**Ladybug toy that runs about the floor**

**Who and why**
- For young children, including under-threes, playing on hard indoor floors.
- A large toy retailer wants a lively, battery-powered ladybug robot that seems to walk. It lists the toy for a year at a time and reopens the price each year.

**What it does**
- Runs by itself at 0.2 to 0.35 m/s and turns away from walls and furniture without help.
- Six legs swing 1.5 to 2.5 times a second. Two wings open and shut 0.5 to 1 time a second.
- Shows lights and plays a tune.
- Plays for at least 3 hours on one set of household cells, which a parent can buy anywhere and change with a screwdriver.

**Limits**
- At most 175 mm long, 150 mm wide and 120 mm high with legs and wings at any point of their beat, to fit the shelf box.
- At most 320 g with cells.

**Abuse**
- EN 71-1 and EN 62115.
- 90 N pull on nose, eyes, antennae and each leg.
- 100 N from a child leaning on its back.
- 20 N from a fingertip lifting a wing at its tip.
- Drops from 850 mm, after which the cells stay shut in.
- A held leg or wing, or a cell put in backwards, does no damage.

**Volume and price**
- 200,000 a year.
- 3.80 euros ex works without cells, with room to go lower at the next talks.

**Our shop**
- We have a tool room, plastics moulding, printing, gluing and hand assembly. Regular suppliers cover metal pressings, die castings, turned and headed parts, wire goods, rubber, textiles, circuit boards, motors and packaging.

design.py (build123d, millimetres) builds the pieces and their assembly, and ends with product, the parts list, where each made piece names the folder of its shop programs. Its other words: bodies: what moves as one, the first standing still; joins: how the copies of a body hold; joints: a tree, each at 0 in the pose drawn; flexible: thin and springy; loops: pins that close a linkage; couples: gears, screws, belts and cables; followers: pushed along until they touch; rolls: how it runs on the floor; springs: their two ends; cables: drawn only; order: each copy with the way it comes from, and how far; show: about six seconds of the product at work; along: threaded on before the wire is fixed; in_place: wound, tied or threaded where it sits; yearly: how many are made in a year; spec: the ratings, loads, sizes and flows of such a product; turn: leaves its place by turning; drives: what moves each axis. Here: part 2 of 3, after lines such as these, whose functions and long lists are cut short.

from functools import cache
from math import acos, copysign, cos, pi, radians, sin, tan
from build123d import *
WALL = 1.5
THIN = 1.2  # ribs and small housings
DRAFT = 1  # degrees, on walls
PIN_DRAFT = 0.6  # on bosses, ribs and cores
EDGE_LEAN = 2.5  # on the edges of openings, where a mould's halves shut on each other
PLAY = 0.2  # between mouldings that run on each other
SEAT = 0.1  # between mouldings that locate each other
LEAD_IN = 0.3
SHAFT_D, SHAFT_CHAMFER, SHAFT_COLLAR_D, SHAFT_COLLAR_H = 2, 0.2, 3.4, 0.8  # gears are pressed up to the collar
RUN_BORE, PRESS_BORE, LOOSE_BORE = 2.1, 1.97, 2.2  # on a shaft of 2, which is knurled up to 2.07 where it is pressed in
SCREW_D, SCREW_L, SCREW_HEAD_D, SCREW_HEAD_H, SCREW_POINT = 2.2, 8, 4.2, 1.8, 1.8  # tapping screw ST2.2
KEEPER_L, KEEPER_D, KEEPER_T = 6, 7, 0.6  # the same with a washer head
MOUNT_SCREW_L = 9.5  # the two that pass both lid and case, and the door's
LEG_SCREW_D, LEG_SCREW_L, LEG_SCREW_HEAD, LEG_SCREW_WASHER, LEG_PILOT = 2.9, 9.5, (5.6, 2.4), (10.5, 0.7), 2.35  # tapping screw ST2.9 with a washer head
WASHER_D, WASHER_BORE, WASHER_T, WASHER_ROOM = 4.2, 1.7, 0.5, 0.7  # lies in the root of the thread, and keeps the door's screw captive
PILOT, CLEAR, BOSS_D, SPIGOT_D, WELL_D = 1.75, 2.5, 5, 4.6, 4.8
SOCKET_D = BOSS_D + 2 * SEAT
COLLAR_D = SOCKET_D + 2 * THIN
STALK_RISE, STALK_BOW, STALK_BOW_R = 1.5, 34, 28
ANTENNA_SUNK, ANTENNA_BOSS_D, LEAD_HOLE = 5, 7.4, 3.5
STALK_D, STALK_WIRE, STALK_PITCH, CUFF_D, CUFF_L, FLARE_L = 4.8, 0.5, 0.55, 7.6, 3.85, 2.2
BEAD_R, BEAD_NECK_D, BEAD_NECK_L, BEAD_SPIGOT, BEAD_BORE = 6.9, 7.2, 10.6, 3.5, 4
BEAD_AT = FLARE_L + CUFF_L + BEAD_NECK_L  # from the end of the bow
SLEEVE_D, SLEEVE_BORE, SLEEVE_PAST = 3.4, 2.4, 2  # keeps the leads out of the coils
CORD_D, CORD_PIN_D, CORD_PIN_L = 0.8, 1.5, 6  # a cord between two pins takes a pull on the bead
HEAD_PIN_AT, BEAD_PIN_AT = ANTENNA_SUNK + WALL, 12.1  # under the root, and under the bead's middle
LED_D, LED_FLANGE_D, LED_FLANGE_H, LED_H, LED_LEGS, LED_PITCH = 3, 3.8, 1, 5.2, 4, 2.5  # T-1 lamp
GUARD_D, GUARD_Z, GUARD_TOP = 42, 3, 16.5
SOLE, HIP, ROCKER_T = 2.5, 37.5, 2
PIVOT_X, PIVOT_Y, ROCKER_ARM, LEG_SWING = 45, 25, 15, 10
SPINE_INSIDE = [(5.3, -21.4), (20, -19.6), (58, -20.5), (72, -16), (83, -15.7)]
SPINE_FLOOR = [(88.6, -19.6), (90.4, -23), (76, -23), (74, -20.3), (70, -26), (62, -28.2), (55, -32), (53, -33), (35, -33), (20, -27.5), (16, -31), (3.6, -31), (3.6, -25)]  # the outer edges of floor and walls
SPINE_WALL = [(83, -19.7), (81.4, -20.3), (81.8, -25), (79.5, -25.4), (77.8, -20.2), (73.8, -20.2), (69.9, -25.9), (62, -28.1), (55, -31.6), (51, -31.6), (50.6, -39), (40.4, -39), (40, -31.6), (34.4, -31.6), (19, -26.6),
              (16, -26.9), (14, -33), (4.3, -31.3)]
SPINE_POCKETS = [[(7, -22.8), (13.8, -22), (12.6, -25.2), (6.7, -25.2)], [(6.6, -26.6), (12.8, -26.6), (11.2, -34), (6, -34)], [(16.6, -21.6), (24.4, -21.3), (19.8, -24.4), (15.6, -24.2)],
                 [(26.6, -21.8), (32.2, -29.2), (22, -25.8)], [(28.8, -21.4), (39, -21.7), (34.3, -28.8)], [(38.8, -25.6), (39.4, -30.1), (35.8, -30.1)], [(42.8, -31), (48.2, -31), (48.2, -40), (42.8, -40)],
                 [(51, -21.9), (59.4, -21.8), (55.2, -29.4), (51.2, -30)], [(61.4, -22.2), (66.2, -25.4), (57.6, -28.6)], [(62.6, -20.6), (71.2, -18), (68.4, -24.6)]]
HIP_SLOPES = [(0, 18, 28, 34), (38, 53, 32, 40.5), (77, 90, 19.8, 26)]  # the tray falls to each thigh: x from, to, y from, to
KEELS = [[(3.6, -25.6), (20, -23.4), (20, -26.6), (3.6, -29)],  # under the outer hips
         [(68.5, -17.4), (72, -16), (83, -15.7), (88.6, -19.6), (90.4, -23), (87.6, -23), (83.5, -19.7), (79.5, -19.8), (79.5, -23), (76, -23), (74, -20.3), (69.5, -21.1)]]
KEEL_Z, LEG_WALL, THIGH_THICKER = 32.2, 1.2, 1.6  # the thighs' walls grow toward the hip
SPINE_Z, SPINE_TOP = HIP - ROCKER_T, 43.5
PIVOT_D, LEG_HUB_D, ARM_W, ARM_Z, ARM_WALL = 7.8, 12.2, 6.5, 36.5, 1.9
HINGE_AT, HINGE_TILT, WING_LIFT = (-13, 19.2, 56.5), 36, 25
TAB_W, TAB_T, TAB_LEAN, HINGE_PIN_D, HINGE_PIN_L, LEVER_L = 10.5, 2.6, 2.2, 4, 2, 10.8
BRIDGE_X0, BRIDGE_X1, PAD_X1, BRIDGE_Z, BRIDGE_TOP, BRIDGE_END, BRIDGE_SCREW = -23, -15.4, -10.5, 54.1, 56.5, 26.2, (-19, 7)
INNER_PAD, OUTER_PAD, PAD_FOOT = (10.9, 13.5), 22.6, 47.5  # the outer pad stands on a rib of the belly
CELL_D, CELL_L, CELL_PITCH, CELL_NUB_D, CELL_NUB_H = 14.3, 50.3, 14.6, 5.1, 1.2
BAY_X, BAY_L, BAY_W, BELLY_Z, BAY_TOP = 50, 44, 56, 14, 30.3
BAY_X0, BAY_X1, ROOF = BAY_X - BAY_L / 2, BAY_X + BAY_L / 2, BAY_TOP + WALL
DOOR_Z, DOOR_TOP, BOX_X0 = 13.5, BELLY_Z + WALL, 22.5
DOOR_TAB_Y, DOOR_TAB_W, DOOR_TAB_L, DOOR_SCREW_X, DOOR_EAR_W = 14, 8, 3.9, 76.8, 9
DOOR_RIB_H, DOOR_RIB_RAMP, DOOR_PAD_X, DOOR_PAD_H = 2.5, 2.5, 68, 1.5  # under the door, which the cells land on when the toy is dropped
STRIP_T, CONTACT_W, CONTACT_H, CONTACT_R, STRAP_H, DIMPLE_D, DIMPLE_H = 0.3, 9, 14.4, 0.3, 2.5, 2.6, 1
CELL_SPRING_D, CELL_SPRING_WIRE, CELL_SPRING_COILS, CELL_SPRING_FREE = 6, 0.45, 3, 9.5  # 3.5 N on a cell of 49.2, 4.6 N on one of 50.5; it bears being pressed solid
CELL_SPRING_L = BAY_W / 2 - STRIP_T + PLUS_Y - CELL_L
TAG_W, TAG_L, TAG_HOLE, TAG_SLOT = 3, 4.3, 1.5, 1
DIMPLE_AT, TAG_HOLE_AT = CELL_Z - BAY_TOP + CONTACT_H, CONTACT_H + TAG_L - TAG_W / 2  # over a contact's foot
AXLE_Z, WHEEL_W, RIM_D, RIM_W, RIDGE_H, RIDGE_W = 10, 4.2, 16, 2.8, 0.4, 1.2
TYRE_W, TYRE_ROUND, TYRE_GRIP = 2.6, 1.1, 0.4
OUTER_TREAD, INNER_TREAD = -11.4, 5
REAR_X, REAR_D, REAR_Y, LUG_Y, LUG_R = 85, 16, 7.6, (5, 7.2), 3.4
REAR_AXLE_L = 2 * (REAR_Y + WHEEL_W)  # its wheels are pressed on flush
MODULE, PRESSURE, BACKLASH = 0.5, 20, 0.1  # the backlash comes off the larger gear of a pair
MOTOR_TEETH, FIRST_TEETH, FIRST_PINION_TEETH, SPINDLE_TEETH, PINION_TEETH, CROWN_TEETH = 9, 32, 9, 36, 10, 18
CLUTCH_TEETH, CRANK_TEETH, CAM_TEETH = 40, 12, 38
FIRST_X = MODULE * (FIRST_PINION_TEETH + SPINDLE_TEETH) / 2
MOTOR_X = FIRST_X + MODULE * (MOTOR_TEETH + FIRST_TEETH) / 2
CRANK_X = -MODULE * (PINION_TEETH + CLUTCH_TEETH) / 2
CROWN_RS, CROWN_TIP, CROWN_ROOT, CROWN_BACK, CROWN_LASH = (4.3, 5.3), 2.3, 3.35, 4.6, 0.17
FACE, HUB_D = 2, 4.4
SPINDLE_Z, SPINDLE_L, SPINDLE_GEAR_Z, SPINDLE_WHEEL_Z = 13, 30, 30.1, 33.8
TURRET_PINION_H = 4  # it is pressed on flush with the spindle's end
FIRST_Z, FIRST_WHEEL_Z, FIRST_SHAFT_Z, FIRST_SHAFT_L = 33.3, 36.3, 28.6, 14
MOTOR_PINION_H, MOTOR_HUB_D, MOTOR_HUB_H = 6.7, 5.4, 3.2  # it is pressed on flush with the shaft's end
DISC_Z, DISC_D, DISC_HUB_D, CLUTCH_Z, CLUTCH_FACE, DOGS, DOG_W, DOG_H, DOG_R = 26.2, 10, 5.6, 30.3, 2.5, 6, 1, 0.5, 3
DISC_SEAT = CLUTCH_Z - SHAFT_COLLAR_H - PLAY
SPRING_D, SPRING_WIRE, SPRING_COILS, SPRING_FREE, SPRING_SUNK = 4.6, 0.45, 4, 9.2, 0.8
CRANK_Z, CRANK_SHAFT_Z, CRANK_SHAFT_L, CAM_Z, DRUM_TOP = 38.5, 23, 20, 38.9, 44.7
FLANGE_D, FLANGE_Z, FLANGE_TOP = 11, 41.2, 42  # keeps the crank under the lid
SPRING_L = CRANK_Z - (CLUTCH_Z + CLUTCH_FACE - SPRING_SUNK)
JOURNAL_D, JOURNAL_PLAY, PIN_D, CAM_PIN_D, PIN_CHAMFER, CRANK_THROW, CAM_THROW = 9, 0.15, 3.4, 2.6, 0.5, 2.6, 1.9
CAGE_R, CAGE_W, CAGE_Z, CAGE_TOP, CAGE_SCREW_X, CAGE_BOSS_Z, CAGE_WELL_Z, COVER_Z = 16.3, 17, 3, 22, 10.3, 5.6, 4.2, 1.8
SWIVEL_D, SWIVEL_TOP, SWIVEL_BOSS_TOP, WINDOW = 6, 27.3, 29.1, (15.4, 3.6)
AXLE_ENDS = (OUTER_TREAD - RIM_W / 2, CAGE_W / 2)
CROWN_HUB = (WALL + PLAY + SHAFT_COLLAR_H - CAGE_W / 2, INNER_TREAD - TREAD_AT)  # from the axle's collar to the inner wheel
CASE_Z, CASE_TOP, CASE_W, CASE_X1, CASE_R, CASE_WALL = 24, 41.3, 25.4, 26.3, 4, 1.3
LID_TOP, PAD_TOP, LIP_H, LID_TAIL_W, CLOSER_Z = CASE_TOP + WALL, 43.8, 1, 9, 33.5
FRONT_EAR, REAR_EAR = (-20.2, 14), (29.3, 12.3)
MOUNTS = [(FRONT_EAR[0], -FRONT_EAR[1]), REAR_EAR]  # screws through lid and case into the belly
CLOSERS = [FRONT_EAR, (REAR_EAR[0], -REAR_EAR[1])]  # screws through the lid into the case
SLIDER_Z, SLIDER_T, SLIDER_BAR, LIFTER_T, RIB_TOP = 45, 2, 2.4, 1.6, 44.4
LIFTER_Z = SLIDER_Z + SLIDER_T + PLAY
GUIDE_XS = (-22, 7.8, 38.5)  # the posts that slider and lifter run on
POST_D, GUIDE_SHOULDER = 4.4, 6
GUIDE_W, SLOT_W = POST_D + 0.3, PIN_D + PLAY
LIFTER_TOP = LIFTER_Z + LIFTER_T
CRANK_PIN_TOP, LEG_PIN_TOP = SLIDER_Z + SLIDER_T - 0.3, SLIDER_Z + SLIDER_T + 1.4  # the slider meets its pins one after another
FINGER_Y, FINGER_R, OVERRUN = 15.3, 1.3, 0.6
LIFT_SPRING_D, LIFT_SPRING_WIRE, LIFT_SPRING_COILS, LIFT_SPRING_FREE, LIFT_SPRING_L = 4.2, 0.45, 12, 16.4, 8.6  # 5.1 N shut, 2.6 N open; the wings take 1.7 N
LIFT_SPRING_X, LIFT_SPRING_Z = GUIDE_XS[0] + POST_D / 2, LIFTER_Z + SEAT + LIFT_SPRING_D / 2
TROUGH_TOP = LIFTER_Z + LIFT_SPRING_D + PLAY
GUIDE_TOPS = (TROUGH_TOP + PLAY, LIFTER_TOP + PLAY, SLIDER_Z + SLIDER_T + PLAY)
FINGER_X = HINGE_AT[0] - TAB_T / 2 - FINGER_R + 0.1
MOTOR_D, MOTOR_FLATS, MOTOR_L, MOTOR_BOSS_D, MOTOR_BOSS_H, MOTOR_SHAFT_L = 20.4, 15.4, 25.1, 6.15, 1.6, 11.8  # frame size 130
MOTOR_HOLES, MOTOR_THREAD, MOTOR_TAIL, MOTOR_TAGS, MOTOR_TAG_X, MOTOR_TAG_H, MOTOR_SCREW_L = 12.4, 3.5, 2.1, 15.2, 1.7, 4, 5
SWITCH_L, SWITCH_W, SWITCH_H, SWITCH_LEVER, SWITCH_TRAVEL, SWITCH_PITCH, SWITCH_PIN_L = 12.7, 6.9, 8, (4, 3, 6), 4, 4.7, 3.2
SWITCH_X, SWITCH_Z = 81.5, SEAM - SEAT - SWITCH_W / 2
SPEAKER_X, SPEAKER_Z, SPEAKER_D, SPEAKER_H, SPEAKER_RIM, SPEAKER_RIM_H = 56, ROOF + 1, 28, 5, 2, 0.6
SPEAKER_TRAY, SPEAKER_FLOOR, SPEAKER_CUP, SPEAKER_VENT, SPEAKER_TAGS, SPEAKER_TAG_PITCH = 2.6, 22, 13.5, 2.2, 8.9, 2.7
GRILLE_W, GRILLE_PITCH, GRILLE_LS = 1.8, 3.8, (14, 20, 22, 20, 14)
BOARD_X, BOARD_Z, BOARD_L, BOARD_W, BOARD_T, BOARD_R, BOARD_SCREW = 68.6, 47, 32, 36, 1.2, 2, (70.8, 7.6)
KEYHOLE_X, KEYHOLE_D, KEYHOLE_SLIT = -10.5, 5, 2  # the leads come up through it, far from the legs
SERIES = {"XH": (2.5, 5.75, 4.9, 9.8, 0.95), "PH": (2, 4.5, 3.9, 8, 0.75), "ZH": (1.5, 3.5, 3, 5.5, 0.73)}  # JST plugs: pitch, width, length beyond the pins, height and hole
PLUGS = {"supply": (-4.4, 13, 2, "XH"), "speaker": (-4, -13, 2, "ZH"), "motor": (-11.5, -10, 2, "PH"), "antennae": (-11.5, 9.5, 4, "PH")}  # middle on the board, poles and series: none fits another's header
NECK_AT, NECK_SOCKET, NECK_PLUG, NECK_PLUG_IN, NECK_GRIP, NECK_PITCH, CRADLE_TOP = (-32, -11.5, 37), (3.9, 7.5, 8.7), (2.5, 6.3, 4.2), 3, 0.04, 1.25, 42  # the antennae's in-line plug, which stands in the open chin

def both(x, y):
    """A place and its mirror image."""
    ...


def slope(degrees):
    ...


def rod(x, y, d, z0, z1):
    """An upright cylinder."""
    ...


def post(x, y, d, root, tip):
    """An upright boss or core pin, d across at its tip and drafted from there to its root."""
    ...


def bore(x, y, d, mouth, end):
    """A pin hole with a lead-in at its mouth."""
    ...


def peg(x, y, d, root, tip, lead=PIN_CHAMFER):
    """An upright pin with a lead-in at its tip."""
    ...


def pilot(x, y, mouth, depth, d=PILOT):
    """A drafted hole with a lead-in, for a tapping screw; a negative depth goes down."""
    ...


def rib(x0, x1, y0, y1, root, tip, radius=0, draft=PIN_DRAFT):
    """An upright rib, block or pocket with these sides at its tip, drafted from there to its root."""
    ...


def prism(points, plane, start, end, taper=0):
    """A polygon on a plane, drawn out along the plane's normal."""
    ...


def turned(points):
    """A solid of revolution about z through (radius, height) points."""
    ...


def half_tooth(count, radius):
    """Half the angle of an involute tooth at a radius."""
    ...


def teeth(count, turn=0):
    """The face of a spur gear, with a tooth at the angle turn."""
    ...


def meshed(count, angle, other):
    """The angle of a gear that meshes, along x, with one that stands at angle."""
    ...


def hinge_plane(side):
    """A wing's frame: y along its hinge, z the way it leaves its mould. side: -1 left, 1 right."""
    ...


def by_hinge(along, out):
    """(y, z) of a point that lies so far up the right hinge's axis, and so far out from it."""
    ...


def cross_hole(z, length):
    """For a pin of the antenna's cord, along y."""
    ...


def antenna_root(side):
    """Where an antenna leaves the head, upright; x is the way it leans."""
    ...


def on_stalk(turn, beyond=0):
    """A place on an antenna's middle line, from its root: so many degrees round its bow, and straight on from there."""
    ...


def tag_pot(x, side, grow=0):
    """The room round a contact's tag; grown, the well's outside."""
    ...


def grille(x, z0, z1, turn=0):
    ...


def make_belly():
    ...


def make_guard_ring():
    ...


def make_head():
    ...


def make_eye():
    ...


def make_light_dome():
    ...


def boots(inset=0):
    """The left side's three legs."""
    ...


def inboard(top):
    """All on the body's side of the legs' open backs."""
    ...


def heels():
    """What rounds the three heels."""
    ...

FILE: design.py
def arm(inset, start, end):
    """The arm that the slider swings."""
    tip = ROCKER_ARM - PIVOT_Y + ARM_W / 2 - inset
    return rib(PIVOT_X - ARM_W / 2 + inset, PIVOT_X + ARM_W / 2 - inset, LEG_HUB_D / 2 - PIVOT_Y - (0 if inset else ARM_W / 2), tip, start, end, ARM_W / 2 - inset - 0.1)


@cache
def make_left_legs():
    pin_y = ROCKER_ARM - PIVOT_Y
    with BuildPart() as floor:  # joins the three legs inside the belly
        add([prism(SPINE_INSIDE + SPINE_FLOOR, Plane.XY, SPINE_Z, HIP), *[prism(keel, Plane.XY, HIP, KEEL_Z, PIN_DRAFT) for keel in KEELS]])
        add(inboard(HIP + 1).fuse(*boots(LEG_WALL / 2)), mode=Mode.INTERSECT)
    with BuildPart() as tray:
        add(prism(SPINE_INSIDE + SPINE_WALL, Plane.XY, HIP, SPINE_TOP, PIN_DRAFT))
        with BuildSketch(Plane.XY.offset(SPINE_TOP)) as pockets:
            for corners in SPINE_POCKETS:
                Polygon(*corners, align=None)
            fillet(pockets.vertices(), 0.5)
        extrude(amount=SPINE_TOP - HIP, dir=(0, 0, -1), taper=PIN_DRAFT, mode=Mode.SUBTRACT)
        add([prism([(-y0, SPINE_TOP), (-y1, HIP + 0.3), (-y1, SPINE_TOP)], Plane.YZ, x0, x1) for x0, x1, y0, y1 in HIP_SLOPES], mode=Mode.SUBTRACT)
    with BuildPart() as legs:
        add(boots())
        add([*boots(LEG_WALL), inboard(HIP + 1)], mode=Mode.SUBTRACT)
        add(heels(), mode=Mode.SUBTRACT)
        add(floor.part)
        add(tray.part)
        add([post(PIVOT_X, -PIVOT_Y, LEG_HUB_D, SPINE_Z, SPINE_TOP), arm(0, ARM_Z, SPINE_TOP)])
        add([rod(PIVOT_X, pin_y, ARM_W - 0.6, SPINE_TOP, SLIDER_Z - PLAY), peg(PIVOT_X, pin_y, PIN_D, SLIDER_Z - PLAY, LEG_PIN_TOP, 0.8)])
        add([post(PIVOT_X, -PIVOT_Y, PIVOT_D + PLAY, SPINE_Z, SPINE_TOP), bore(PIVOT_X, -PIVOT_Y, PIVOT_D + 2 * PLAY, SPINE_Z, SPINE_Z + 0.5), arm(ARM_WALL, ARM_Z, SPINE_TOP - ARM_WALL)], mode=Mode.SUBTRACT)
    return legs.part


def make_right_legs():
    with BuildPart() as legs:
        add(make_left_legs())
        mirror(about=Plane.XZ, mode=Mode.REPLACE)
    return legs.part


def make_antenna_bead():
    neck, spigot, tip = BEAD_NECK_D / 2, CUFF_D / 2 - STALK_WIRE - SEAT / 2, -BEAD_NECK_L - BEAD_SPIGOT
    with BuildPart() as bead:
        Sphere(BEAD_R)
        add(turned([(0, 0), (neck + 0.2, 0), (neck, -BEAD_NECK_L), (spigot, -BEAD_NECK_L), (spigot - 0.04, tip), (0, tip)]))
        add([post(0, 0, BEAD_BORE, tip, LED_FLANGE_H), rod(0, 0, LED_D + SEAT, 0, LED_H + 0.2)], mode=Mode.SUBTRACT)  # seat of the lamp
        add(cross_hole(-BEAD_PIN_AT, CUFF_D), mode=Mode.SUBTRACT)  # the spring's cuff shuts the pin in
    return bead.part


def make_antenna_spring():
    """Close wound, bowed toward the tail, and wider where it takes the bead."""
    low, high = STALK_D / 2, CUFF_D / 2
    outside = [(low, 0), (high, FLARE_L), (high, FLARE_L + CUFF_L)]
    with BuildPart() as spring:
        with BuildSketch(Plane.XY.offset(STALK_RISE)) as coil:
            Circle(low)
            Circle(low - STALK_WIRE, mode=Mode.SUBTRACT)
        extrude(amount=-STALK_RISE - ANTENNA_SUNK)
        revolve(coil.sketch, Axis((STALK_BOW_R, 0, STALK_RISE), (0, 1, 0)), STALK_BOW)
        add(on_stalk(STALK_BOW) * turned(outside + [(r - STALK_WIRE, z) for r, z in outside[::-1]]))
    return spring.part


def make_antenna_sleeve():
    """As it lies in the spring"""
    with BuildPart() as sleeve:
        with BuildSketch(Plane.XY.offset(STALK_RISE)) as tube:
            Circle(SLEEVE_D / 2)
            Circle(SLEEVE_BORE / 2, mode=Mode.SUBTRACT)
        extrude(amount=SLEEVE_PAST - STALK_RISE - ANTENNA_SUNK)
        revolve(tube.sketch, Axis((STALK_BOW_R, 0, STALK_RISE), (0, 1, 0)), STALK_BOW)
        extrude(on_stalk(STALK_BOW, -STALK_RISE) * tube.sketch, SLEEVE_PAST)
    return sleeve.part


def make_antenna_cord():
    """It lies between the leads, with an eye round each pin; its splices are left out"""
    eye, past = (CORD_PIN_D + CORD_D) / 2, BEAD_AT - BEAD_PIN_AT
    with BuildPart() as cord:
        with BuildSketch(Plane.XY.offset(STALK_RISE)) as strand:
            Circle(CORD_D / 2 - 0.05)
        extrude(amount=eye - STALK_RISE - HEAD_PIN_AT)
        revolve(strand.sketch, Axis((STALK_BOW_R, 0, STALK_RISE), (0, 1, 0)), STALK_BOW)
        extrude(on_stalk(STALK_BOW, -STALK_RISE) * strand.sketch, past - eye)
        with Locations(Pos(0, 0, -HEAD_PIN_AT), on_stalk(STALK_BOW, past)):
            Torus(eye, CORD_D / 2, rotation=(90, 0, 0))
    return cord.part


def make_cord_pin():
    return shaft(CORD_PIN_L, d=CORD_PIN_D)


# ---------------------------------------------------------------- wing hinges, cell bay and wheels

def make_hinge_bridge():
    """Screwed under the head's crown; its four pads shut the grooves of the wings' pins."""
    sunk = HINGE_PIN_D / 2 + SEAT
    (y0, z0), fall = by_hinge(0, -sunk), slope(HINGE_TILT)
    top, knee = BRIDGE_TOP, y0 - (BRIDGE_TOP - z0) / fall
    end = z0 - (BRIDGE_END - y0) * fall
    half = [(knee, top), (BRIDGE_END, end), (BRIDGE_END, PAD_FOOT), (OUTER_PAD, PAD_FOOT), (knee - 0.7, BRIDGE_Z)]
    plan = [(BRIDGE_X0, knee - 6), (BRIDGE_X0 + 3.5, BRIDGE_END + 1), (PAD_X1, BRIDGE_END + 1), (PAD_X1, OUTER_PAD), (BRIDGE_X1, OUTER_PAD),
            (BRIDGE_X1, INNER_PAD[1] + PLAY), (PAD_X1, INNER_PAD[1] + PLAY), (PAD_X1, INNER_PAD[0] - 2), (BRIDGE_X1, INNER_PAD[0] - 2)]
    with BuildPart() as bridge:
        add(prism(half + [(-y, z) for y, z in half[::-1]], Plane.YZ, BRIDGE_X0 - 1, PAD_X1 + 1))
        add(prism(plan + [(x, -y) for x, y in plan[::-1]], Plane.XY, PAD_FOOT, top + 1, PIN_DRAFT), mode=Mode.INTERSECT)
        with BuildPart(mode=Mode.ADD):
            add([rib(BRIDGE_X1 + 0.3, PAD_X1 - 0.2, side * INNER_PAD[0], side * (INNER_PAD[1] - 0.1), top, top + 7) for side in (1, -1)])
            for side in (1, -1):
                split(bisect_by=hinge_plane(side).offset(-sunk), keep=Keep.BOTTOM)
        add([rod(x, y, CLEAR, BRIDGE_Z, top) for x, y in both(*BRIDGE_SCREW)], mode=Mode.SUBTRACT)
    return bridge.part


def make_battery_door():
    x0, x1, half = BAY_X0 + SEAT, BAY_X1 - SEAT, BAY_W / 2 - SEAT
    tab = [(x0, DOOR_TOP), (x0 + 2, DOOR_TOP), (x0 + 1.2, DOOR_TOP + 1.8), (x0 - DOOR_TAB_L, DOOR_TOP + SEAT + THIN), (x0 - DOOR_TAB_L, DOOR_TOP + 0.5),
           (x0 - DOOR_TAB_L + 0.4, DOOR_TOP + SEAT), (x0, DOOR_TOP + SEAT)]
    inner = 1.5 * GRILLE_PITCH  # one pair of ribs runs between the slots to the ear's pad, the other in line with the tabs
    with BuildPart() as ribs:
        add([rib(x0, x1, side * y - THIN / 2, side * y + THIN / 2, DOOR_Z, DOOR_Z - DOOR_RIB_H) for y in (inner, DOOR_TAB_Y) for side in (1, -1)])
        with BuildSketch(Plane.XZ):
            front, rear, low = x0 + 0.5, x1 - 0.5, DOOR_Z - DOOR_RIB_H
            Polygon((front, DOOR_Z), (front + DOOR_RIB_RAMP, low), (rear - DOOR_RIB_RAMP, low), (rear, DOOR_Z), align=None)
        extrude(amount=half, both=True, mode=Mode.INTERSECT)
    with BuildPart() as door:
        with BuildSketch(Plane.XY.offset(DOOR_Z)):
            with Locations((BAY_X, 0)):
                RectangleRounded(x1 - x0, 2 * half, 0.5)
            SlotCenterPoint((BAY_X1, 0), (DOOR_SCREW_X, 0), DOOR_EAR_W)
        extrude(amount=DOOR_TOP - DOOR_Z)
        with BuildSketch(Plane((0, 0, DOOR_Z), x_dir=(1, 0, 0), z_dir=(0, 0, -1))):  # the pad under the screw's head
            with Locations((DOOR_PAD_X, 0)):
                Rectangle(x1 - DOOR_PAD_X, 2 * inner, align=(Align.MIN, Align.CENTER))
                Rectangle(DOOR_SCREW_X - DOOR_PAD_X, DOOR_EAR_W, align=(Align.MIN, Align.CENTER))
            with Locations((DOOR_SCREW_X, 0)):
                Circle(DOOR_EAR_W / 2)
        extrude(amount=DOOR_PAD_H, taper=DRAFT)
        add(ribs.part)
        add([prism(tab, Plane.XZ, y - DOOR_TAB_W / 2, y + DOOR_TAB_W / 2) for y in (DOOR_TAB_Y, -DOOR_TAB_Y)])
        add([grille(SPEAKER_X, DOOR_Z, DOOR_TOP, 90), rod(DOOR_SCREW_X, 0, CLEAR, DOOR_Z - DOOR_PAD_H, DOOR_TOP), rod(DOOR_SCREW_X, 0, WELL_D, DOOR_TOP - WASHER_ROOM, DOOR_TOP)], mode=Mode.SUBTRACT)
    return door.part


def contact_outline(cells):
    """A leaf with a tag on top; for two cells, a strap along its foot leads to a second leaf."""
    half, tag, top = CONTACT_W / 2, TAG_W / 2, CONTACT_H + TAG_L
    leaf = [(half, 0), (half, CONTACT_H), (tag, CONTACT_H), (tag, top), (-tag, top), (-tag, CONTACT_H), (-half, CONTACT_H)]
    second = [(-half, STRAP_H), (half - CELL_PITCH, STRAP_H), (half - CELL_PITCH, CONTACT_H), (-half - CELL_PITCH, CONTACT_H), (-half - CELL_PITCH, 0)]
    return leaf + (second if cells == 2 else [(-half, 0)])


def contact(cells):
    """Its back lies on z = 0. Each leaf has a dimple, which a cell's nub presses on or a spring sits round."""
    top, foot = DIMPLE_D / 2, DIMPLE_D / 2 + DIMPLE_H
    dimple = turned([(0, 0), (foot, 0), (top, DIMPLE_H), (0, DIMPLE_H)])
    with BuildPart() as strip:
        with BuildSketch() as flat:
            Polygon(*contact_outline(cells), align=None)
            fillet(flat.vertices(), CONTACT_R)
            with Locations((0, TAG_HOLE_AT)):
                Circle(TAG_HOLE / 2, mode=Mode.SUBTRACT)
        extrude(amount=STRIP_T)
        with Locations(*[(-k * CELL_PITCH, DIMPLE_AT) for k in range(cells)]):
            add(Pos(0, 0, STRIP_T) * dimple)
            add(dimple, mode=Mode.SUBTRACT)
    return strip.part


def make_end_contact():
    return contact(1)


def make_bridge_contact():
    return contact(2)


def make_cell_spring():
    return coil_spring(CELL_SPRING_D, CELL_SPRING_WIRE, CELL_SPRING_L)


def make_tag_seal():
    """As it sets round a tag and through its hole, in the contact's frame."""
    with BuildPart() as seal:
        add(Plane(contact_at(BAY_X, 1)).to_local_coords(tag_pot(BAY_X, 1)))
        add(contact(1), mode=Mode.SUBTRACT)
    return seal.part


def wheel(diameter, width, ridge):
    """Hub, web and rim about z, the hub's end on z = 0."""
    rim, hub, web, edge, middle = diameter / 2, HUB_D / 2, WHEEL_W - 1.4, WHEEL_W - width, WHEEL_W - width / 2
    tread = [(rim, middle - RIDGE_W / 2), (rim + RIDGE_H, middle - 0.1), (rim + RIDGE_H, middle + 0.1), (rim, middle + RIDGE_W / 2)] if ridge else []
    with BuildPart() as part:
        add(turned([(0, 0), (hub, 0), (hub + 0.1, web), (rim - 1.4, web), (rim - 1.3, edge), (rim - LEAD_IN, edge), (rim, edge + LEAD_IN), *tread,
                    (rim, WHEEL_W - LEAD_IN), (rim - LEAD_IN, WHEEL_W), (0, WHEEL_W)]))
        add(bore(0, 0, PRESS_BORE, 0, WHEEL_W), mode=Mode.SUBTRACT)
    return part.part


def make_drive_wheel():
    return wheel(RIM_D, RIM_W, True)


def make_rear_wheel():
    return wheel(REAR_D, WHEEL_W, False)


def make_tyre():
    seat, half = (RIM_D - TYRE_GRIP) / 2, TYRE_W / 2
    with BuildPart() as tyre:
        with BuildSketch(Plane.XZ) as section:
            Polygon((seat, -half), (AXLE_Z, -half), (AXLE_Z, half), (seat, half), (seat, RIDGE_W / 2 + 0.1), (seat + RIDGE_H + 0.05, 0.15), (seat + RIDGE_H + 0.05, -0.15),
                    (seat, -RIDGE_W / 2 - 0.1), align=None)
            fillet(section.vertices().group_by(Axis.X)[-1], TYRE_ROUND)
        revolve(axis=Axis.Z)
    return tyre.part


def shaft(length, collar=None, d=SHAFT_D):
    """collar: how far up its underside lies."""
    with BuildPart() as pin:
        Cylinder(d / 2, length, align=(Align.CENTER, Align.CENTER, Align.MIN))
        chamfer(pin.edges().filter_by(GeomType.CIRCLE), SHAFT_CHAMFER)
        if collar:
            add(rod(0, 0, SHAFT_COLLAR_D, collar, collar + SHAFT_COLLAR_H))
    return pin.part


def make_drive_axle():
    """Its collar and the outer wheel's hub hold it to one wall of the cage."""
    return shaft(AXLE_ENDS[1] - AXLE_ENDS[0], CROWN_HUB[0] - SHAFT_COLLAR_H - AXLE_ENDS[0])


def make_rear_axle():
    return shaft(REAR_AXLE_L)


def make_spindle():
    return shaft(SPINDLE_L, SPINDLE_GEAR_Z - SHAFT_COLLAR_H - SPINDLE_Z)


def make_crank_shaft():
    return shaft(CRANK_SHAFT_L, DISC_SEAT - CRANK_SHAFT_Z)


def make_first_shaft():
    return shaft(FIRST_SHAFT_L)


# ---------------------------------------------------------------- turret

def cage_body(inset=0):
    """The cage as one solid; inset, the room in it."""
    high, radius, half = CAGE_TOP - inset - CAGE_Z, CAGE_R - inset, CAGE_W / 2 - inset
    lean = high * slope(PIN_DRAFT)
    with BuildPart() as body:
        add(post(0, 0, 2 * (radius - lean), CAGE_Z, CAGE_Z + high))
        add(rib(-2 * CAGE_R, 2 * CAGE_R, lean - half, half - lean, CAGE_Z, CAGE_Z + high), mode=Mode.INTERSECT)
    return body.part


def axle_slots():
    """Open below, for the drive axle."""
    radius, wider = RUN_BORE / 2, (AXLE_Z - CAGE_Z) * slope(EDGE_LEAN)
    with BuildPart() as slots:
        with BuildSketch(Plane.XZ):
            with BuildLine():
                top = ThreePointArc((radius, AXLE_Z), (0, AXLE_Z + radius), (-radius, AXLE_Z))
                Polyline(top @ 1, (-radius - wider, CAGE_Z), (radius + wider, CAGE_Z), top @ 0)
            make_face()
        extrude(amount=CAGE_W / 2 + 1, both=True)
    return slots.part


def make_wheel_cage():
    ceiling, thrust = CAGE_TOP - WALL, SPINDLE_Z + TURRET_PINION_H + 2 * PLAY
    with BuildPart() as cage:
        add(cage_body())
        add([cage_body(WALL), axle_slots()], mode=Mode.SUBTRACT)
        add([post(0, 0, SWIVEL_D - 0.1, CAGE_TOP, SWIVEL_TOP), post(0, 0, BOSS_D, ceiling, thrust)])  # journal, and the boss over the pinion
        add([post(x, 0, BOSS_D, ceiling, CAGE_BOSS_Z) for x in (CAGE_SCREW_X, -CAGE_SCREW_X)])
        add([bore(0, 0, RUN_BORE, thrust, CAGE_TOP), post(0, 0, LOOSE_BORE, SWIVEL_TOP, CAGE_TOP)], mode=Mode.SUBTRACT)
        for x in (CAGE_SCREW_X, -CAGE_SCREW_X):  # the screw's hole, and a core from above
            add([pilot(x, 0, CAGE_BOSS_Z, SCREW_L), post(x, 0, CLEAR, CAGE_TOP, CAGE_BOSS_Z + SCREW_L + WALL)], mode=Mode.SUBTRACT)
    return cage.part


def make_cage_cover():
    screws, tongue = (CAGE_SCREW_X, -CAGE_SCREW_X), RUN_BORE / 2 - SEAT
    with BuildPart() as cover:
        with BuildSketch(Plane.XY.offset(COVER_Z)):
            Circle(CAGE_R)
            with Locations((0, OUTER_TREAD), (0, INNER_TREAD)):
                RectangleRounded(*WINDOW, 0.8, mode=Mode.SUBTRACT)
        extrude(amount=CAGE_Z - COVER_Z)
        add([post(x, 0, WELL_D + 2 * THIN - 0.2, CAGE_Z, CAGE_BOSS_Z) for x in screws])
        add([rib(-tongue, tongue, side * (CAGE_W / 2 - WALL), side * (CAGE_W / 2 - 0.3), CAGE_Z, AXLE_Z - RUN_BORE / 2) for side in (1, -1)])  # shut the axle's slots
        add([post(x, 0, WELL_D, COVER_Z, CAGE_WELL_Z) for x in screws] + [rod(x, 0, CLEAR, CAGE_WELL_Z, CAGE_BOSS_Z) for x in screws], mode=Mode.SUBTRACT)
    return cover.part


def make_crown_wheel():
    """Face teeth that roll on the turret's pinion, whose axis crosses the wheel's at z = 0."""
    sections = []
    for radius in (CROWN_RS[0], sum(CROWN_RS) / 2, CROWN_RS[1]):
        pitch = radius * PINION_TEETH / CROWN_TEETH
        lean = tan(acos(MODULE * PINION_TEETH / 2 * cos(radians(PRESSURE)) / pitch))
        half = pitch * (pi / PINION_TEETH - half_tooth(PINION_TEETH, pitch)) - CROWN_LASH / 2
        tip, root = (half + (height - pitch) * lean for height in (CROWN_TIP, CROWN_ROOT))
        sections.append(Wire.make_polygon([(-root, radius, -CROWN_ROOT), (root, radius, -CROWN_ROOT), (tip, radius, -CROWN_TIP), (-tip, radius, -CROWN_TIP)]))
    back, front = CROWN_HUB
    with BuildPart() as crown:
        add([rod(0, 0, 2 * CROWN_RS[1] + 0.4, -CROWN_BACK, -CROWN_ROOT), rod(0, 0, HUB_D, back, -CROWN_BACK), post(0, 0, HUB_D - 0.2, -CROWN_ROOT, front)])
        with PolarLocations(0, CROWN_TEETH):
            add(Solid.make_loft(sections, ruled=True))
        add(bore(0, 0, PRESS_BORE, back, front), mode=Mode.SUBTRACT)
    return crown.part


def make_turret_pinion():
    with BuildPart() as gear:
        extrude(teeth(PINION_TEETH), TURRET_PINION_H, dir=(0, 0, 1))
        add(bore(0, 0, PRESS_BORE, TURRET_PINION_H, 0), mode=Mode.SUBTRACT)
    return gear.part


# ---------------------------------------------------------------- gearbox

def make_motor_pinion():
    """Only the thick hub is pressed on the shaft: the thin ring under the teeth is not stretched."""
    top = MOTOR_PINION_H + MOTOR_HUB_H
    with BuildPart() as gear:
        extrude(teeth(MOTOR_TEETH), MOTOR_PINION_H, dir=(0, 0, 1))
        add(post(0, 0, MOTOR_HUB_D, MOTOR_PINION_H, top))
        add([bore(0, 0, PRESS_BORE, top, 0), rod(0, 0, RUN_BORE, 0, MOTOR_PINION_H + PLAY)], mode=Mode.SUBTRACT)
    return gear.part


def double_gear(small, count, wheel_z, hole):
    """A pinion under a wheel."""
    with BuildPart() as gear:
        extrude(teeth(small), wheel_z, dir=(0, 0, 1))
        extrude(Pos(0, 0, wheel_z) * teeth(count), FACE, dir=(0, 0, 1))
        add(bore(0, 0, hole, 0, wheel_z + FACE), mode=Mode.SUBTRACT)
    return gear.part


def make_first_gear():
    return double_gear(FIRST_PINION_TEETH, FIRST_TEETH, FIRST_WHEEL_Z - FIRST_Z, RUN_BORE)


def make_spindle_gear():
    return double_gear(PINION_TEETH, SPINDLE_TEETH, SPINDLE_WHEEL_Z - SPINDLE_GEAR_Z, PRESS_BORE)


def dogs(z, play=0):
    """Ridges with flanks of 45 degrees, which ride over each other at 25 N mm, when a leg is held."""
    half = DOG_W / 2 + play
    ridge = prism([(-half - 0.1, z), (half + 0.1, z), (0.1 + play, z + DOG_H + play), (-0.1 - play, z + DOG_H + play)], Plane.YZ, DOG_R - play, DISC_D / 2 - 0.3 + play)
    return [Rot(0, 0, 360 * k / DOGS) * ridge for k in range(DOGS)]


def make_clutch_disc():
    high, seat = CLUTCH_Z - DISC_Z, DISC_SEAT - DISC_Z
    with BuildPart() as disc:
        add([rod(0, 0, DISC_HUB_D, 0, high - WALL), rod(0, 0, DISC_D, high - WALL, high), *dogs(high)])
        add([bore(0, 0, PRESS_BORE, seat, 0), rod(0, 0, SHAFT_COLLAR_D + PLAY, seat, high)], mode=Mode.SUBTRACT)
    return disc.part


def make_clutch_gear():
    with BuildPart() as gear:
        extrude(teeth(CLUTCH_TEETH, meshed(PINION_TEETH, 0, CLUTCH_TEETH)), CLUTCH_FACE, dir=(0, 0, 1))
        add([bore(0, 0, RUN_BORE, 0, CLUTCH_FACE), rod(0, 0, SPRING_D + 2 * PLAY, CLUTCH_FACE - SPRING_SUNK, CLUTCH_FACE), *dogs(0, 0.03)], mode=Mode.SUBTRACT)
    return gear.part


def coil_spring(outer, wire, length):
    with BuildPart() as spring:
        with BuildSketch():
            Circle(outer / 2)
            Circle(outer / 2 - wire, mode=Mode.SUBTRACT)
        extrude(amount=length)
    return spring.part


def make_clutch_spring():
    return coil_spring(SPRING_D, SPRING_WIRE, SPRING_L)


def journal(bottom, top, pin, pin_d, pin_top):
    """A cored drum that runs in the gearbox lid, with a crank pin on it."""
    with BuildPart() as drum:
        add(peg(0, 0, JOURNAL_D, bottom, top, SHAFT_CHAMFER))
        with BuildSketch(Plane.XY.offset(top)):
            Circle(JOURNAL_D / 2 - 1.2)
            Circle(SHAFT_D / 2 + 1.1, mode=Mode.SUBTRACT)
            with Locations(pin):
                Circle(pin_d / 2 + 0.8, mode=Mode.SUBTRACT)
        extrude(amount=-2.2, mode=Mode.SUBTRACT)
        add(peg(*pin, pin_d, top - 1, pin_top, LEAD_IN))
    return drum.part


def make_crank():
    with BuildPart() as crank:
        extrude(teeth(CRANK_TEETH), FLANGE_Z - CRANK_Z, dir=(0, 0, 1))
        add(rod(0, 0, FLANGE_D, FLANGE_Z - CRANK_Z, FLANGE_TOP - CRANK_Z))
        add(journal(FLANGE_TOP - CRANK_Z, DRUM_TOP - CRANK_Z, (0, CRANK_THROW), PIN_D, CRANK_PIN_TOP - CRANK_Z))
        add(bore(0, 0, PRESS_BORE, 0, CRANK_SHAFT_Z + CRANK_SHAFT_L - CRANK_Z), mode=Mode.SUBTRACT)
    return crank.part


def make_cam_gear():
    with BuildPart() as cam:
        extrude(teeth(CAM_TEETH, meshed(CRANK_TEETH, 0, CAM_TEETH)), FACE, dir=(0, 0, 1))
        add(rod(0, 0, FLANGE_D, FACE, CASE_TOP - SEAT - CAM_Z))  # meets the lid before the teeth can meet the crank's flange
        add(journal(FACE, DRUM_TOP - CAM_Z, (-CAM_THROW, 0), CAM_PIN_D, LIFTER_TOP + LEAD_IN - CAM_Z))
        add(bore(0, 0, RUN_BORE, 0, SPINDLE_Z + SPINDLE_L + SEAT - CAM_Z), mode=Mode.SUBTRACT)
    return cam.part


def case_plan(inset=0):
    half = CASE_W / 2 - inset
    with BuildSketch() as plan:
        with Locations((CRANK_X, 0)):
            Rectangle(CASE_X1 - inset - CRANK_X, 2 * half, align=(Align.MIN, Align.CENTER))
            fillet(plan.vertices().group_by(Axis.X)[-1], CASE_R - inset)
            Circle(half)
    return plan.sketch


def case_body(inset=0):
    """The gear case as one solid; inset, the room in it."""
    return extrude(Pos(0, 0, CASE_TOP) * case_plan(inset), CASE_TOP - CASE_Z - (WALL if inset else 0), dir=(0, 0, -1), taper=DRAFT)

def make_gear_case():
    floor, ear = CASE_Z + WALL, CASE_TOP - WALL
    with BuildPart() as case:
        add(case_body())
        add([post(x, y, COLLAR_D, CASE_TOP, ear - 1.5) for x, y in MOUNTS] + [post(x, y, COLLAR_D, CASE_TOP, ear - 0.3) for x, y in CLOSERS])
        add([post(x, y, BOSS_D, ear - 0.3, CLOSER_Z) for x, y in CLOSERS])
        with BuildSketch(Plane.XY.offset(ear)):  # webs from the ears to the wall
            for x, y in MOUNTS + CLOSERS:
                SlotCenterPoint((x - copysign(2, x), y - copysign(2, y)), (x, y), COLLAR_D - 1)
        extrude(amount=WALL)
        add(case_body(CASE_WALL), mode=Mode.SUBTRACT)
        add([post(0, 0, JOURNAL_D, CASE_Z, CAGE_TOP), post(0, 0, JOURNAL_D - 0.2, floor, SWIVEL_BOSS_TOP)])  # the turret's socket
        add([post(CRANK_X, 0, BOSS_D, CASE_Z, CRANK_SHAFT_Z - PLAY), post(CRANK_X, 0, DISC_HUB_D, floor, DISC_Z - SEAT), post(FIRST_X, 0, BOSS_D, floor, FIRST_Z - SEAT)])
        holes = [bore(0, 0, SWIVEL_D + PLAY, CAGE_TOP, CAGE_TOP + 1), post(0, 0, SWIVEL_D + SEAT, CAGE_TOP + 0.5, SWIVEL_TOP + 0.3), bore(0, 0, RUN_BORE, SWIVEL_TOP + 0.3, SWIVEL_BOSS_TOP),
                 bore(CRANK_X, 0, RUN_BORE, DISC_Z - SEAT, CAGE_TOP), bore(FIRST_X, 0, PRESS_BORE, FIRST_Z - SEAT, FIRST_SHAFT_Z),
                 post(FIRST_X, 0, CLEAR, CASE_Z, FIRST_SHAFT_Z - WALL)]
        holes += [pilot(x, y, CASE_TOP, CLOSER_Z - CASE_TOP) for x, y in CLOSERS]
        for x, y in MOUNTS:
            holes += [bore(x, y, SOCKET_D, ear - 1.5, ear), rod(x, y, CLEAR, ear, CASE_TOP)]
        add(holes, mode=Mode.SUBTRACT)
    return case.part


def make_gear_lid():
    front, _, rear = GUIDE_XS
    posts = list(zip(GUIDE_XS, (SLIDER_Z - SEAT, LIFTER_Z - SEAT, SLIDER_Z - SEAT), GUIDE_TOPS))  # x, shoulder and top
    with BuildPart() as lid:
        with BuildSketch(Plane.XY.offset(CASE_TOP)):
            add(case_plan(-0.3))
            with Locations(*MOUNTS, *CLOSERS):
                Circle(COLLAR_D / 2)
            x, y = FRONT_EAR  # the front ears grow out of a wide web, which takes a weight on the toy's back
            Polygon((x - 3.4, -y), (x + 3, -y - 1.5), (CRANK_X + 3, 1 - CASE_W / 2), (CRANK_X + 3, CASE_W / 2 - 1), (x + 3, y + 1.5), (x - 3.4, y), align=None)
            with Locations((MOTOR_X, 0)):
                RectangleRounded(2 * (REAR_EAR[0] + 2 - MOTOR_X), 2 * REAR_EAR[1], 1)
            SlotCenterPoint(((CASE_X1 + rear) / 2, 0), (rear, 0), LID_TAIL_W)
        extrude(amount=WALL)
        with BuildSketch(Plane.XY.offset(CASE_TOP)):  # the lip that locates it
            add(case_plan(CASE_WALL + SEAT))
            add(case_plan(CASE_WALL + SEAT + 1), mode=Mode.SUBTRACT)
            with Locations((MOTOR_X - CASE_R, 0)):
                Rectangle(CASE_W, CASE_W, align=(Align.MIN, Align.CENTER), mode=Mode.SUBTRACT)
        extrude(amount=-LIP_H)
        add(rib(FIRST_X - 2, MOTOR_X + MOTOR_FLATS / 2, -MOTOR_D / 2 + 1, MOTOR_D / 2 - 1, LID_TOP, PAD_TOP, 1))
        add([rib(FRONT_EAR[0], FIRST_X, side * (JOURNAL_D / 2 + 2), side * (JOURNAL_D / 2 + 4), LID_TOP, RIB_TOP) for side in (1, -1)])  # stiffen it beside the journals
        add(rib(FRONT_EAR[0], FIRST_X - 4, -JOURNAL_D / 2 - 3, JOURNAL_D / 2 + 3, LID_TOP, PAD_TOP))  # lengthens the journals' bearings
        add(rib(REAR_EAR[0] - 6, REAR_EAR[0] + 2, -REAR_EAR[1] + 3, REAR_EAR[1] - 3, LID_TOP, PAD_TOP, 1))
        for x, shoulder, top in posts:
            add([post(x, 0, GUIDE_SHOULDER, LID_TOP, shoulder), peg(x, 0, POST_D, shoulder, top, LEAD_IN)])
        flat = [(front + 1.2, LID_TOP), (LIFT_SPRING_X, LID_TOP), (LIFT_SPRING_X, TROUGH_TOP - 1), (LIFT_SPRING_X - 0.6, TROUGH_TOP), (front + 1.2, TROUGH_TOP)]
        add(prism(flat, Plane.XZ, 0.3 - POST_D / 2, POST_D / 2 - 0.3))  # the lifter's spring slides down its ramp, and bears on it
        add(rod(rear, 0, BOSS_D, CASE_TOP - 2, CASE_TOP))
        add(post(FIRST_X + 3, 0, CAM_PIN_D, CASE_TOP, FIRST_WHEEL_Z + FACE + SEAT))  # keeps the first gear down on its shaft
        holes = [bore(x, 0, JOURNAL_D + JOURNAL_PLAY, mouth, PAD_TOP) for x, mouth in ((CRANK_X, FLANGE_TOP + PLAY), (0, CASE_TOP))]
        holes += [rod(CRANK_X, 0, FLANGE_D + 0.6, CASE_TOP, FLANGE_TOP + PLAY), *[pilot(x, 0, top, -SCREW_L) for x, _, top in posts]]
        holes += [bore(FIRST_X, 0, SHAFT_D + SEAT, CASE_TOP, FIRST_SHAFT_Z + FIRST_SHAFT_L + SEAT), bore(MOTOR_X, 0, MOTOR_BOSS_D + SEAT, PAD_TOP, CASE_TOP)]
        holes += [rod(x, y, LOOSE_BORE, CASE_TOP, PAD_TOP) for x, y in both(MOTOR_X, MOTOR_HOLES / 2)] + [rod(x, y, CLEAR, CASE_TOP, LID_TOP) for x, y in MOUNTS + CLOSERS]
        add(holes, mode=Mode.SUBTRACT)
    return lid.part


def make_leg_slider():
    """The crank moves it to and fro round the motor, and it swings both sides' legs."""
    front, middle, rear = GUIDE_XS
    run, pins = 2 * CRANK_THROW + 0.4, PIVOT_Y - ROCKER_ARM
    window_l, window_w = MOTOR_FLATS + run + 0.4, MOTOR_D + 0.8
    nose, yoke, frame = GUIDE_W / 2 + SLIDER_BAR, run / 2 + SLOT_W / 2 + SLIDER_BAR, window_w / 2 + SLIDER_BAR
    half = [(front - run / 2 - nose, nose), (CRANK_X - 7, nose), (CRANK_X - 4, yoke), (middle - 6, yoke), (middle + 1, frame), (PIVOT_X + SLOT_W / 2 + SLIDER_BAR, frame + 1)]
    with BuildPart() as slider:
        with BuildSketch(Plane.XY.offset(SLIDER_Z)) as plan:
            Polygon(*[(x, -y) for x, y in half], *half[::-1], align=None)
            fillet(plan.vertices(), 3)
            with Locations((front, 0), (rear, 0)):
                SlotCenterToCenter(run, GUIDE_W, mode=Mode.SUBTRACT)
            with Locations((front, 0)):
                RectangleRounded(run / 2 + GUIDE_W / 2, GUIDE_W, 0.4, align=(Align.MIN, Align.CENTER), mode=Mode.SUBTRACT)
            with Locations((CRANK_X, 0)):
                SlotCenterToCenter(run, SLOT_W, rotation=90, mode=Mode.SUBTRACT)
            with Locations(*both(PIVOT_X, pins + SEAT)):
                SlotCenterToCenter(1, SLOT_W, rotation=90, mode=Mode.SUBTRACT)
            with Locations((MOTOR_X, 0)):
                RectangleRounded(window_l, window_w, 3, mode=Mode.SUBTRACT)
            SlotCenterPoint((middle - run / 2, 0), (-run / 2, 0), 2 * CAM_THROW + CAM_PIN_D + 0.6, mode=Mode.SUBTRACT)  # clears the cam's pin and the middle post
        extrude(amount=SLIDER_T)
        slots = [wire for wire in slider.faces().sort_by(Axis.Z)[0].inner_wires() if min(wire.bounding_box().size.X, wire.bounding_box().size.Y) < GUIDE_W + 0.1]
        chamfer([edge for wire in slots for edge in wire.edges()], LEAD_IN)
    return slider.part


def make_wing_lifter():
    """Its spring pushes its fingers against the wings' levers, and the cam's pin draws it back. A wing that is held or pushed shut only squeezes the spring."""
    front, middle, _ = GUIDE_XS
    nose, orbit, seat = GUIDE_W / 2 + 1.8, CAM_THROW + CAM_PIN_D / 2 + 0.3, LIFT_SPRING_X + LIFT_SPRING_L
    slot, wall = front - 2 * CAM_THROW - PLAY - GUIDE_W / 2, -CAM_THROW - CAM_PIN_D / 2
    tip, yoke = slot - 2, orbit + 1.8
    half = [(tip, nose), (wall - 5, nose), (wall - 2, yoke), (CAM_THROW, yoke), (middle - 1.5, nose), (middle + 1, nose)]
    with BuildPart() as lifter:
        with BuildSketch(Plane.XY.offset(LIFTER_Z)) as plan:
            Polygon(*[(x, -y) for x, y in half], *half[::-1], align=None)
            fillet(plan.vertices(), 0.8)
            for finger in both(FINGER_X, FINGER_Y):
                root = Vector(tip + 2.5, copysign(nose - 1, finger[1]))
                SlotCenterPoint((root + Vector(finger)) / 2, finger, 2 * FINGER_R)
            with Locations((middle + PLAY, 0)):
                SlotCenterToCenter(4 * CAM_THROW + 1, GUIDE_W, mode=Mode.SUBTRACT)
            with Locations((wall, 0)):  # the pin bears on this window's front wall only
                RectangleRounded(2 * orbit + OVERRUN - 0.3, 2 * orbit, CAM_PIN_D / 2, align=(Align.MIN, Align.CENTER), mode=Mode.SUBTRACT)
        extrude(amount=LIFTER_T)
        add(rib(slot - THIN, seat + WALL, -GUIDE_W / 2 - THIN, GUIDE_W / 2 + THIN, LIFTER_TOP, TROUGH_TOP, 1))  # the spring's trough
        with BuildSketch(Plane.XY.offset(LIFTER_Z)), Locations((slot, 0)):
            RectangleRounded(seat - slot, GUIDE_W, 0.2, align=(Align.MIN, Align.CENTER))
        extrude(amount=TROUGH_TOP - LIFTER_Z, mode=Mode.SUBTRACT)
        with Locations((seat, 0, LIFT_SPRING_Z)):  # the tongue that the spring sits on
            Box(3, 2.4, 2, align=(Align.MAX, Align.CENTER, Align.CENTER))
    return lifter.part


def make_lifter_spring():
    return coil_spring(LIFT_SPRING_D, LIFT_SPRING_WIRE, LIFT_SPRING_L)


# ---------------------------------------------------------------- board and bought parts

def plug_pins(name):
    """Along y, about the plug's middle."""
    *_, poles, series = PLUGS[name]
    return [(0, (k - (poles - 1) / 2) * SERIES[series][0]) for k in range(poles)]


def make_board():
    with BuildPart() as board:
        with BuildSketch():
            RectangleRounded(BOARD_L, BOARD_W, BOARD_R)
            with Locations(*both(BOARD_SCREW[0] - BOARD_X, BOARD_SCREW[1])):
                Circle(CLEAR / 2, mode=Mode.SUBTRACT)
            with Locations((KEYHOLE_X, 0)):
                Circle(KEYHOLE_D / 2, mode=Mode.SUBTRACT)
                Rectangle(BOARD_L, KEYHOLE_SLIT, align=(Align.MAX, Align.CENTER), mode=Mode.SUBTRACT)
            for name, (x, y, _, series) in PLUGS.items():
                with Locations((x, y)), Locations(*plug_pins(name)):
                    Circle(SERIES[series][4] / 2, mode=Mode.SUBTRACT)
        extrude(amount=BOARD_T)
    return board.part


def plug(name):
    """A JST header with its keyed housing plugged in."""
    *_, poles, series = PLUGS[name]
    pitch, wide, beyond, high, _ = SERIES[series]
    long = (poles - 1) * pitch + beyond
    with BuildPart() as unit:
        with Locations((0.5, 0)):
            Box(wide, long, 0.75 * high, align=(Align.CENTER, Align.CENTER, Align.MIN))
            Box(wide - 1, long - 0.2, high, align=(Align.CENTER, Align.CENTER, Align.MIN))
        with Locations(*plug_pins(name)):
            Box(0.5, 0.5, 3.4, align=(Align.CENTER, Align.CENTER, Align.MAX))
    return unit.part


def make_supply_plug():
    return plug("supply")


def make_speaker_plug():
    return plug("speaker")


def make_motor_plug():
    return plug("motor")


def make_antenna_plug():
    return plug("antennae")


def neck_plug(less=0):
    """A housing with a key along one face."""
    deep, wide, high = NECK_PLUG
    with BuildPart() as housing:
        Box(deep, wide - less, high, align=(Align.CENTER, Align.CENTER, Align.MIN))
        Box(deep / 2 + 0.3, wide / 2, high, align=(Align.MIN, Align.CENTER, Align.MIN))
    return housing.part


def make_neck_plug():
    return neck_plug()


def make_neck_socket():
    with BuildPart() as socket:
        Box(*NECK_SOCKET, align=(Align.CENTER, Align.CENTER, Align.MIN))
        add(Pos(0, 0, NECK_SOCKET[2] - NECK_PLUG_IN) * neck_plug(NECK_GRIP), mode=Mode.SUBTRACT)
    return socket.part


def make_motor():
    """Its face on z = 0, its shaft pointing to -z."""
    with BuildPart() as can:
        with BuildSketch():
            Circle(MOTOR_D / 2)
            Rectangle(MOTOR_FLATS, 2 * MOTOR_D, mode=Mode.INTERSECT)
        extrude(amount=MOTOR_L)
        fillet(can.edges().group_by(Axis.Z)[0], 0.8)
        add(rod(0, 0, MOTOR_BOSS_D, -MOTOR_BOSS_H, MOTOR_L + MOTOR_TAIL))
        with Locations(*[(side * MOTOR_TAG_X, side * MOTOR_TAGS / 2, MOTOR_L) for side in (1, -1)]):
            Box(1.5, 0.3, MOTOR_TAG_H, align=(Align.CENTER, Align.CENTER, Align.MIN))
        add([rod(0, 0, SHAFT_D + 0.04, -MOTOR_BOSS_H, MOTOR_L + 1), *[rod(x, y, 2, 0, MOTOR_THREAD) for x, y in both(0, MOTOR_HOLES / 2)]], mode=Mode.SUBTRACT)
    return can.part


def make_motor_shaft():
    return shaft(MOTOR_SHAFT_L + MOTOR_L + 0.9)


def make_switch():
    """Its lever points to +z, and slides along x."""
    with BuildPart() as body:
        Box(SWITCH_L - 0.4, SWITCH_W - 0.4, SWITCH_H, align=(Align.CENTER, Align.CENTER, Align.MIN))
        with Locations((0, 0, SWITCH_H)):
            Box(SWITCH_L, SWITCH_W, SWITCH_H - 0.8, align=(Align.CENTER, Align.CENTER, Align.MAX))  # steel frame folded round it
            Box(SWITCH_LEVER[0] + SWITCH_TRAVEL, SWITCH_LEVER[1] + 0.2, 2, mode=Mode.SUBTRACT)
        with GridLocations(SWITCH_PITCH, 0, 3, 1):
            Box(1.2, 0.4, SWITCH_PIN_L, align=(Align.CENTER, Align.CENTER, Align.MAX))
    return body.part


def make_switch_lever():
    with BuildPart() as lever:
        with Locations((-SWITCH_TRAVEL / 2, 0, SWITCH_H - 0.95)):
            Box(SWITCH_LEVER[0], SWITCH_LEVER[1], SWITCH_LEVER[2] + 0.95, align=(Align.CENTER, Align.CENTER, Align.MIN))
    return lever.part


def make_speaker():
    """Its front on z = 0; it sounds toward +z."""
    rim, floor, back = SPEAKER_D / 2 - SPEAKER_RIM - 0.8, SPEAKER_FLOOR / 2, -SPEAKER_RIM_H
    with BuildPart() as basket:
        add(turned([(0, -SPEAKER_TRAY), (floor, -SPEAKER_TRAY), (rim, back), (SPEAKER_D / 2, back), (SPEAKER_D / 2, back - 0.5), (rim + 0.5, back - 0.5),
                    (floor + 0.4, -SPEAKER_TRAY - 0.5), (0, -SPEAKER_TRAY - 0.5)]))
        with PolarLocations((SPEAKER_CUP + SPEAKER_FLOOR) / 4, 6):
            Cylinder(SPEAKER_VENT / 2, 2 * SPEAKER_H, mode=Mode.SUBTRACT)
        add(rod(0, 0, SPEAKER_CUP, -SPEAKER_H, -SPEAKER_TRAY))  # the magnet in its cup
        fillet(basket.edges().group_by(Axis.Z)[0], 0.5)
    return basket.part


def make_speaker_cone():
    edge, back, coil = SPEAKER_D / 2 - SPEAKER_RIM, -SPEAKER_RIM_H, 0.36 * SPEAKER_CUP
    line = [(0, -0.8), (coil / 2, -1.1), (coil, 0.6 - SPEAKER_TRAY), (edge - 2.8, back), (edge - 1.8, back + 0.2), (edge - 0.8, back), (edge - 0.02, back)]
    with BuildPart() as cone:
        add(turned(line + [(r, z + 0.25) for r, z in line[::-1]]))
    return cone.part


def make_speaker_gasket():
    with BuildPart() as gasket:
        with BuildSketch():
            Circle(SPEAKER_D / 2)
            Circle(SPEAKER_D / 2 - SPEAKER_RIM, mode=Mode.SUBTRACT)
        extrude(amount=-SPEAKER_RIM_H)
    return gasket.part


def make_speaker_terminals():
    with BuildPart() as terminals:
        with Locations((0, -SPEAKER_TAGS, -SPEAKER_TRAY - 0.5)):
            Box(5.1, 3.6, 0.6, align=(Align.CENTER, Align.CENTER, Align.MAX))
            with GridLocations(SPEAKER_TAG_PITCH, 0, 2, 1):
                Cylinder(1.1, 0.8, align=(Align.CENTER, Align.CENTER, Align.MAX))  # solder
    return terminals.part


def make_lamp():
    radius = LED_D / 2
    with BuildPart() as lamp:
        add([rod(0, 0, LED_FLANGE_D, 0, LED_FLANGE_H), rod(0, 0, LED_D, LED_FLANGE_H, LED_H - radius)])
        with Locations((0, 0, LED_H - radius)):
            Sphere(radius, arc_size1=0, align=None)
        with GridLocations(LED_PITCH, 0, 2, 1):
            Box(0.5, 0.5, LED_LEGS, align=(Align.CENTER, Align.CENTER, Align.MAX))
    return lamp.part


def make_cell():
    radius, shoulder, nub = CELL_D / 2, CELL_L - CELL_NUB_H, CELL_NUB_D / 2
    with BuildPart() as cell:
        add(turned([(0, 0), (radius - 0.5, 0), (radius, 0.5), (radius, shoulder - 0.5), (radius - 0.5, shoulder), (nub, shoulder), (nub, CELL_L), (0, CELL_L)]))
    return cell.part


def pan_screw(shank, length, head, height, point=0, washer=None):
    """A pan head with a cross recess; the shank points to -z."""
    under = [(washer[0] / 2, 0), (washer[0] / 2, washer[1]), (head / 2, washer[1])] if washer else [(head / 2, 0)]
    tip = [(0.2, -length), (shank / 2, point - length)] if point else [(shank / 2 - 0.2, -length), (shank / 2, 0.2 - length)]
    with BuildPart() as screw:
        add(turned([(0, -length), *tip, (shank / 2, 0), *under, (head / 2, 0.58 * height), (head / 3, height), (0, height)]))
        with BuildSketch(Plane.XY.offset(height)):
            Rectangle(shank, 0.5)
            Rectangle(0.5, shank)
        extrude(amount=-0.6 * height, mode=Mode.SUBTRACT)
    return screw.part


def make_screw():
    return pan_screw(SCREW_D, SCREW_L, SCREW_HEAD_D, SCREW_HEAD_H, SCREW_POINT)


def make_mount_screw():
    return pan_screw(SCREW_D, MOUNT_SCREW_L, SCREW_HEAD_D, SCREW_HEAD_H, SCREW_POINT)


def make_keeper_screw():
    return pan_screw(SCREW_D, KEEPER_L, SCREW_HEAD_D, SCREW_HEAD_H, SCREW_POINT, (KEEPER_D, KEEPER_T))


def make_leg_screw():
    return pan_screw(LEG_SCREW_D, LEG_SCREW_L, *LEG_SCREW_HEAD, SCREW_POINT, LEG_SCREW_WASHER)


def make_motor_screw():
    return pan_screw(2, MOTOR_SCREW_L, 4, 1.6)


def make_retaining_washer():
    with BuildPart() as washer:
        with BuildSketch():
            Circle(WASHER_D / 2)
            Circle(WASHER_BORE / 2, mode=Mode.SUBTRACT)
        extrude(amount=WASHER_T)
    return washer.part


# ---------------------------------------------------------------- assembly

UP, TO_LEFT, TO_RIGHT = (180, 0, 0), (90, 0, 0), (-90, 0, 0)  # a screw that points up; a piece whose z points to that side
FIRST_TURN = meshed(SPINDLE_TEETH, 0, FIRST_PINION_TEETH)
SWITCH_AT = Plane((SWITCH_X, 0, SWITCH_Z), x_dir=(0, 1, 0), z_dir=(1, 0, 0)).location
SPEAKER_AT = Plane((SPEAKER_X, 0, SPEAKER_Z), x_dir=(0, -1, 0), z_dir=(0, 0, -1)).location
SIDES = (-1, 1)  # left, right


def bead_at(side):
    return antenna_root(side) * on_stalk(STALK_BOW, BEAD_AT)


def contact_at(x, side):
    return Plane((x, side * BAY_W / 2, BAY_TOP - CONTACT_H), x_dir=(side, 0, 0), z_dir=(0, -side, 0)).location


def plug_at(name):
    x, y, *_ = PLUGS[name]
    return Location((BOARD_X + x, y, BOARD_Z + BOARD_T))


if __name__ == "__main__":
    eye, bead, stalk, lamp, cell, tyre, rear_wheel = make_eye(), make_antenna_bead(), make_antenna_spring(), make_lamp(), make_cell(), make_tyre(), make_rear_wheel()
    drive_wheel, end_contact, bridge_contact, cell_spring, seal = make_drive_wheel(), make_end_contact(), make_bridge_contact(), make_cell_spring(), make_tag_seal()
    cord, cord_pin, leg_screw = make_antenna_cord(), make_cord_pin(), make_leg_screw()
    screw, mount_screw, keeper, motor_screw, sleeve = make_screw(), make_mount_screw(), make_keeper_screw(), make_motor_screw(), make_antenna_sleeve()
    assembly = Compound(children=[
        Location() * make_belly(),  # Belly-1
        Location() * make_head(),  # Head-1
        Location() * make_light_dome(),  # Light dome-1
        Location((0, 0, GUARD_Z)) * make_guard_ring(),  # Guard ring-1
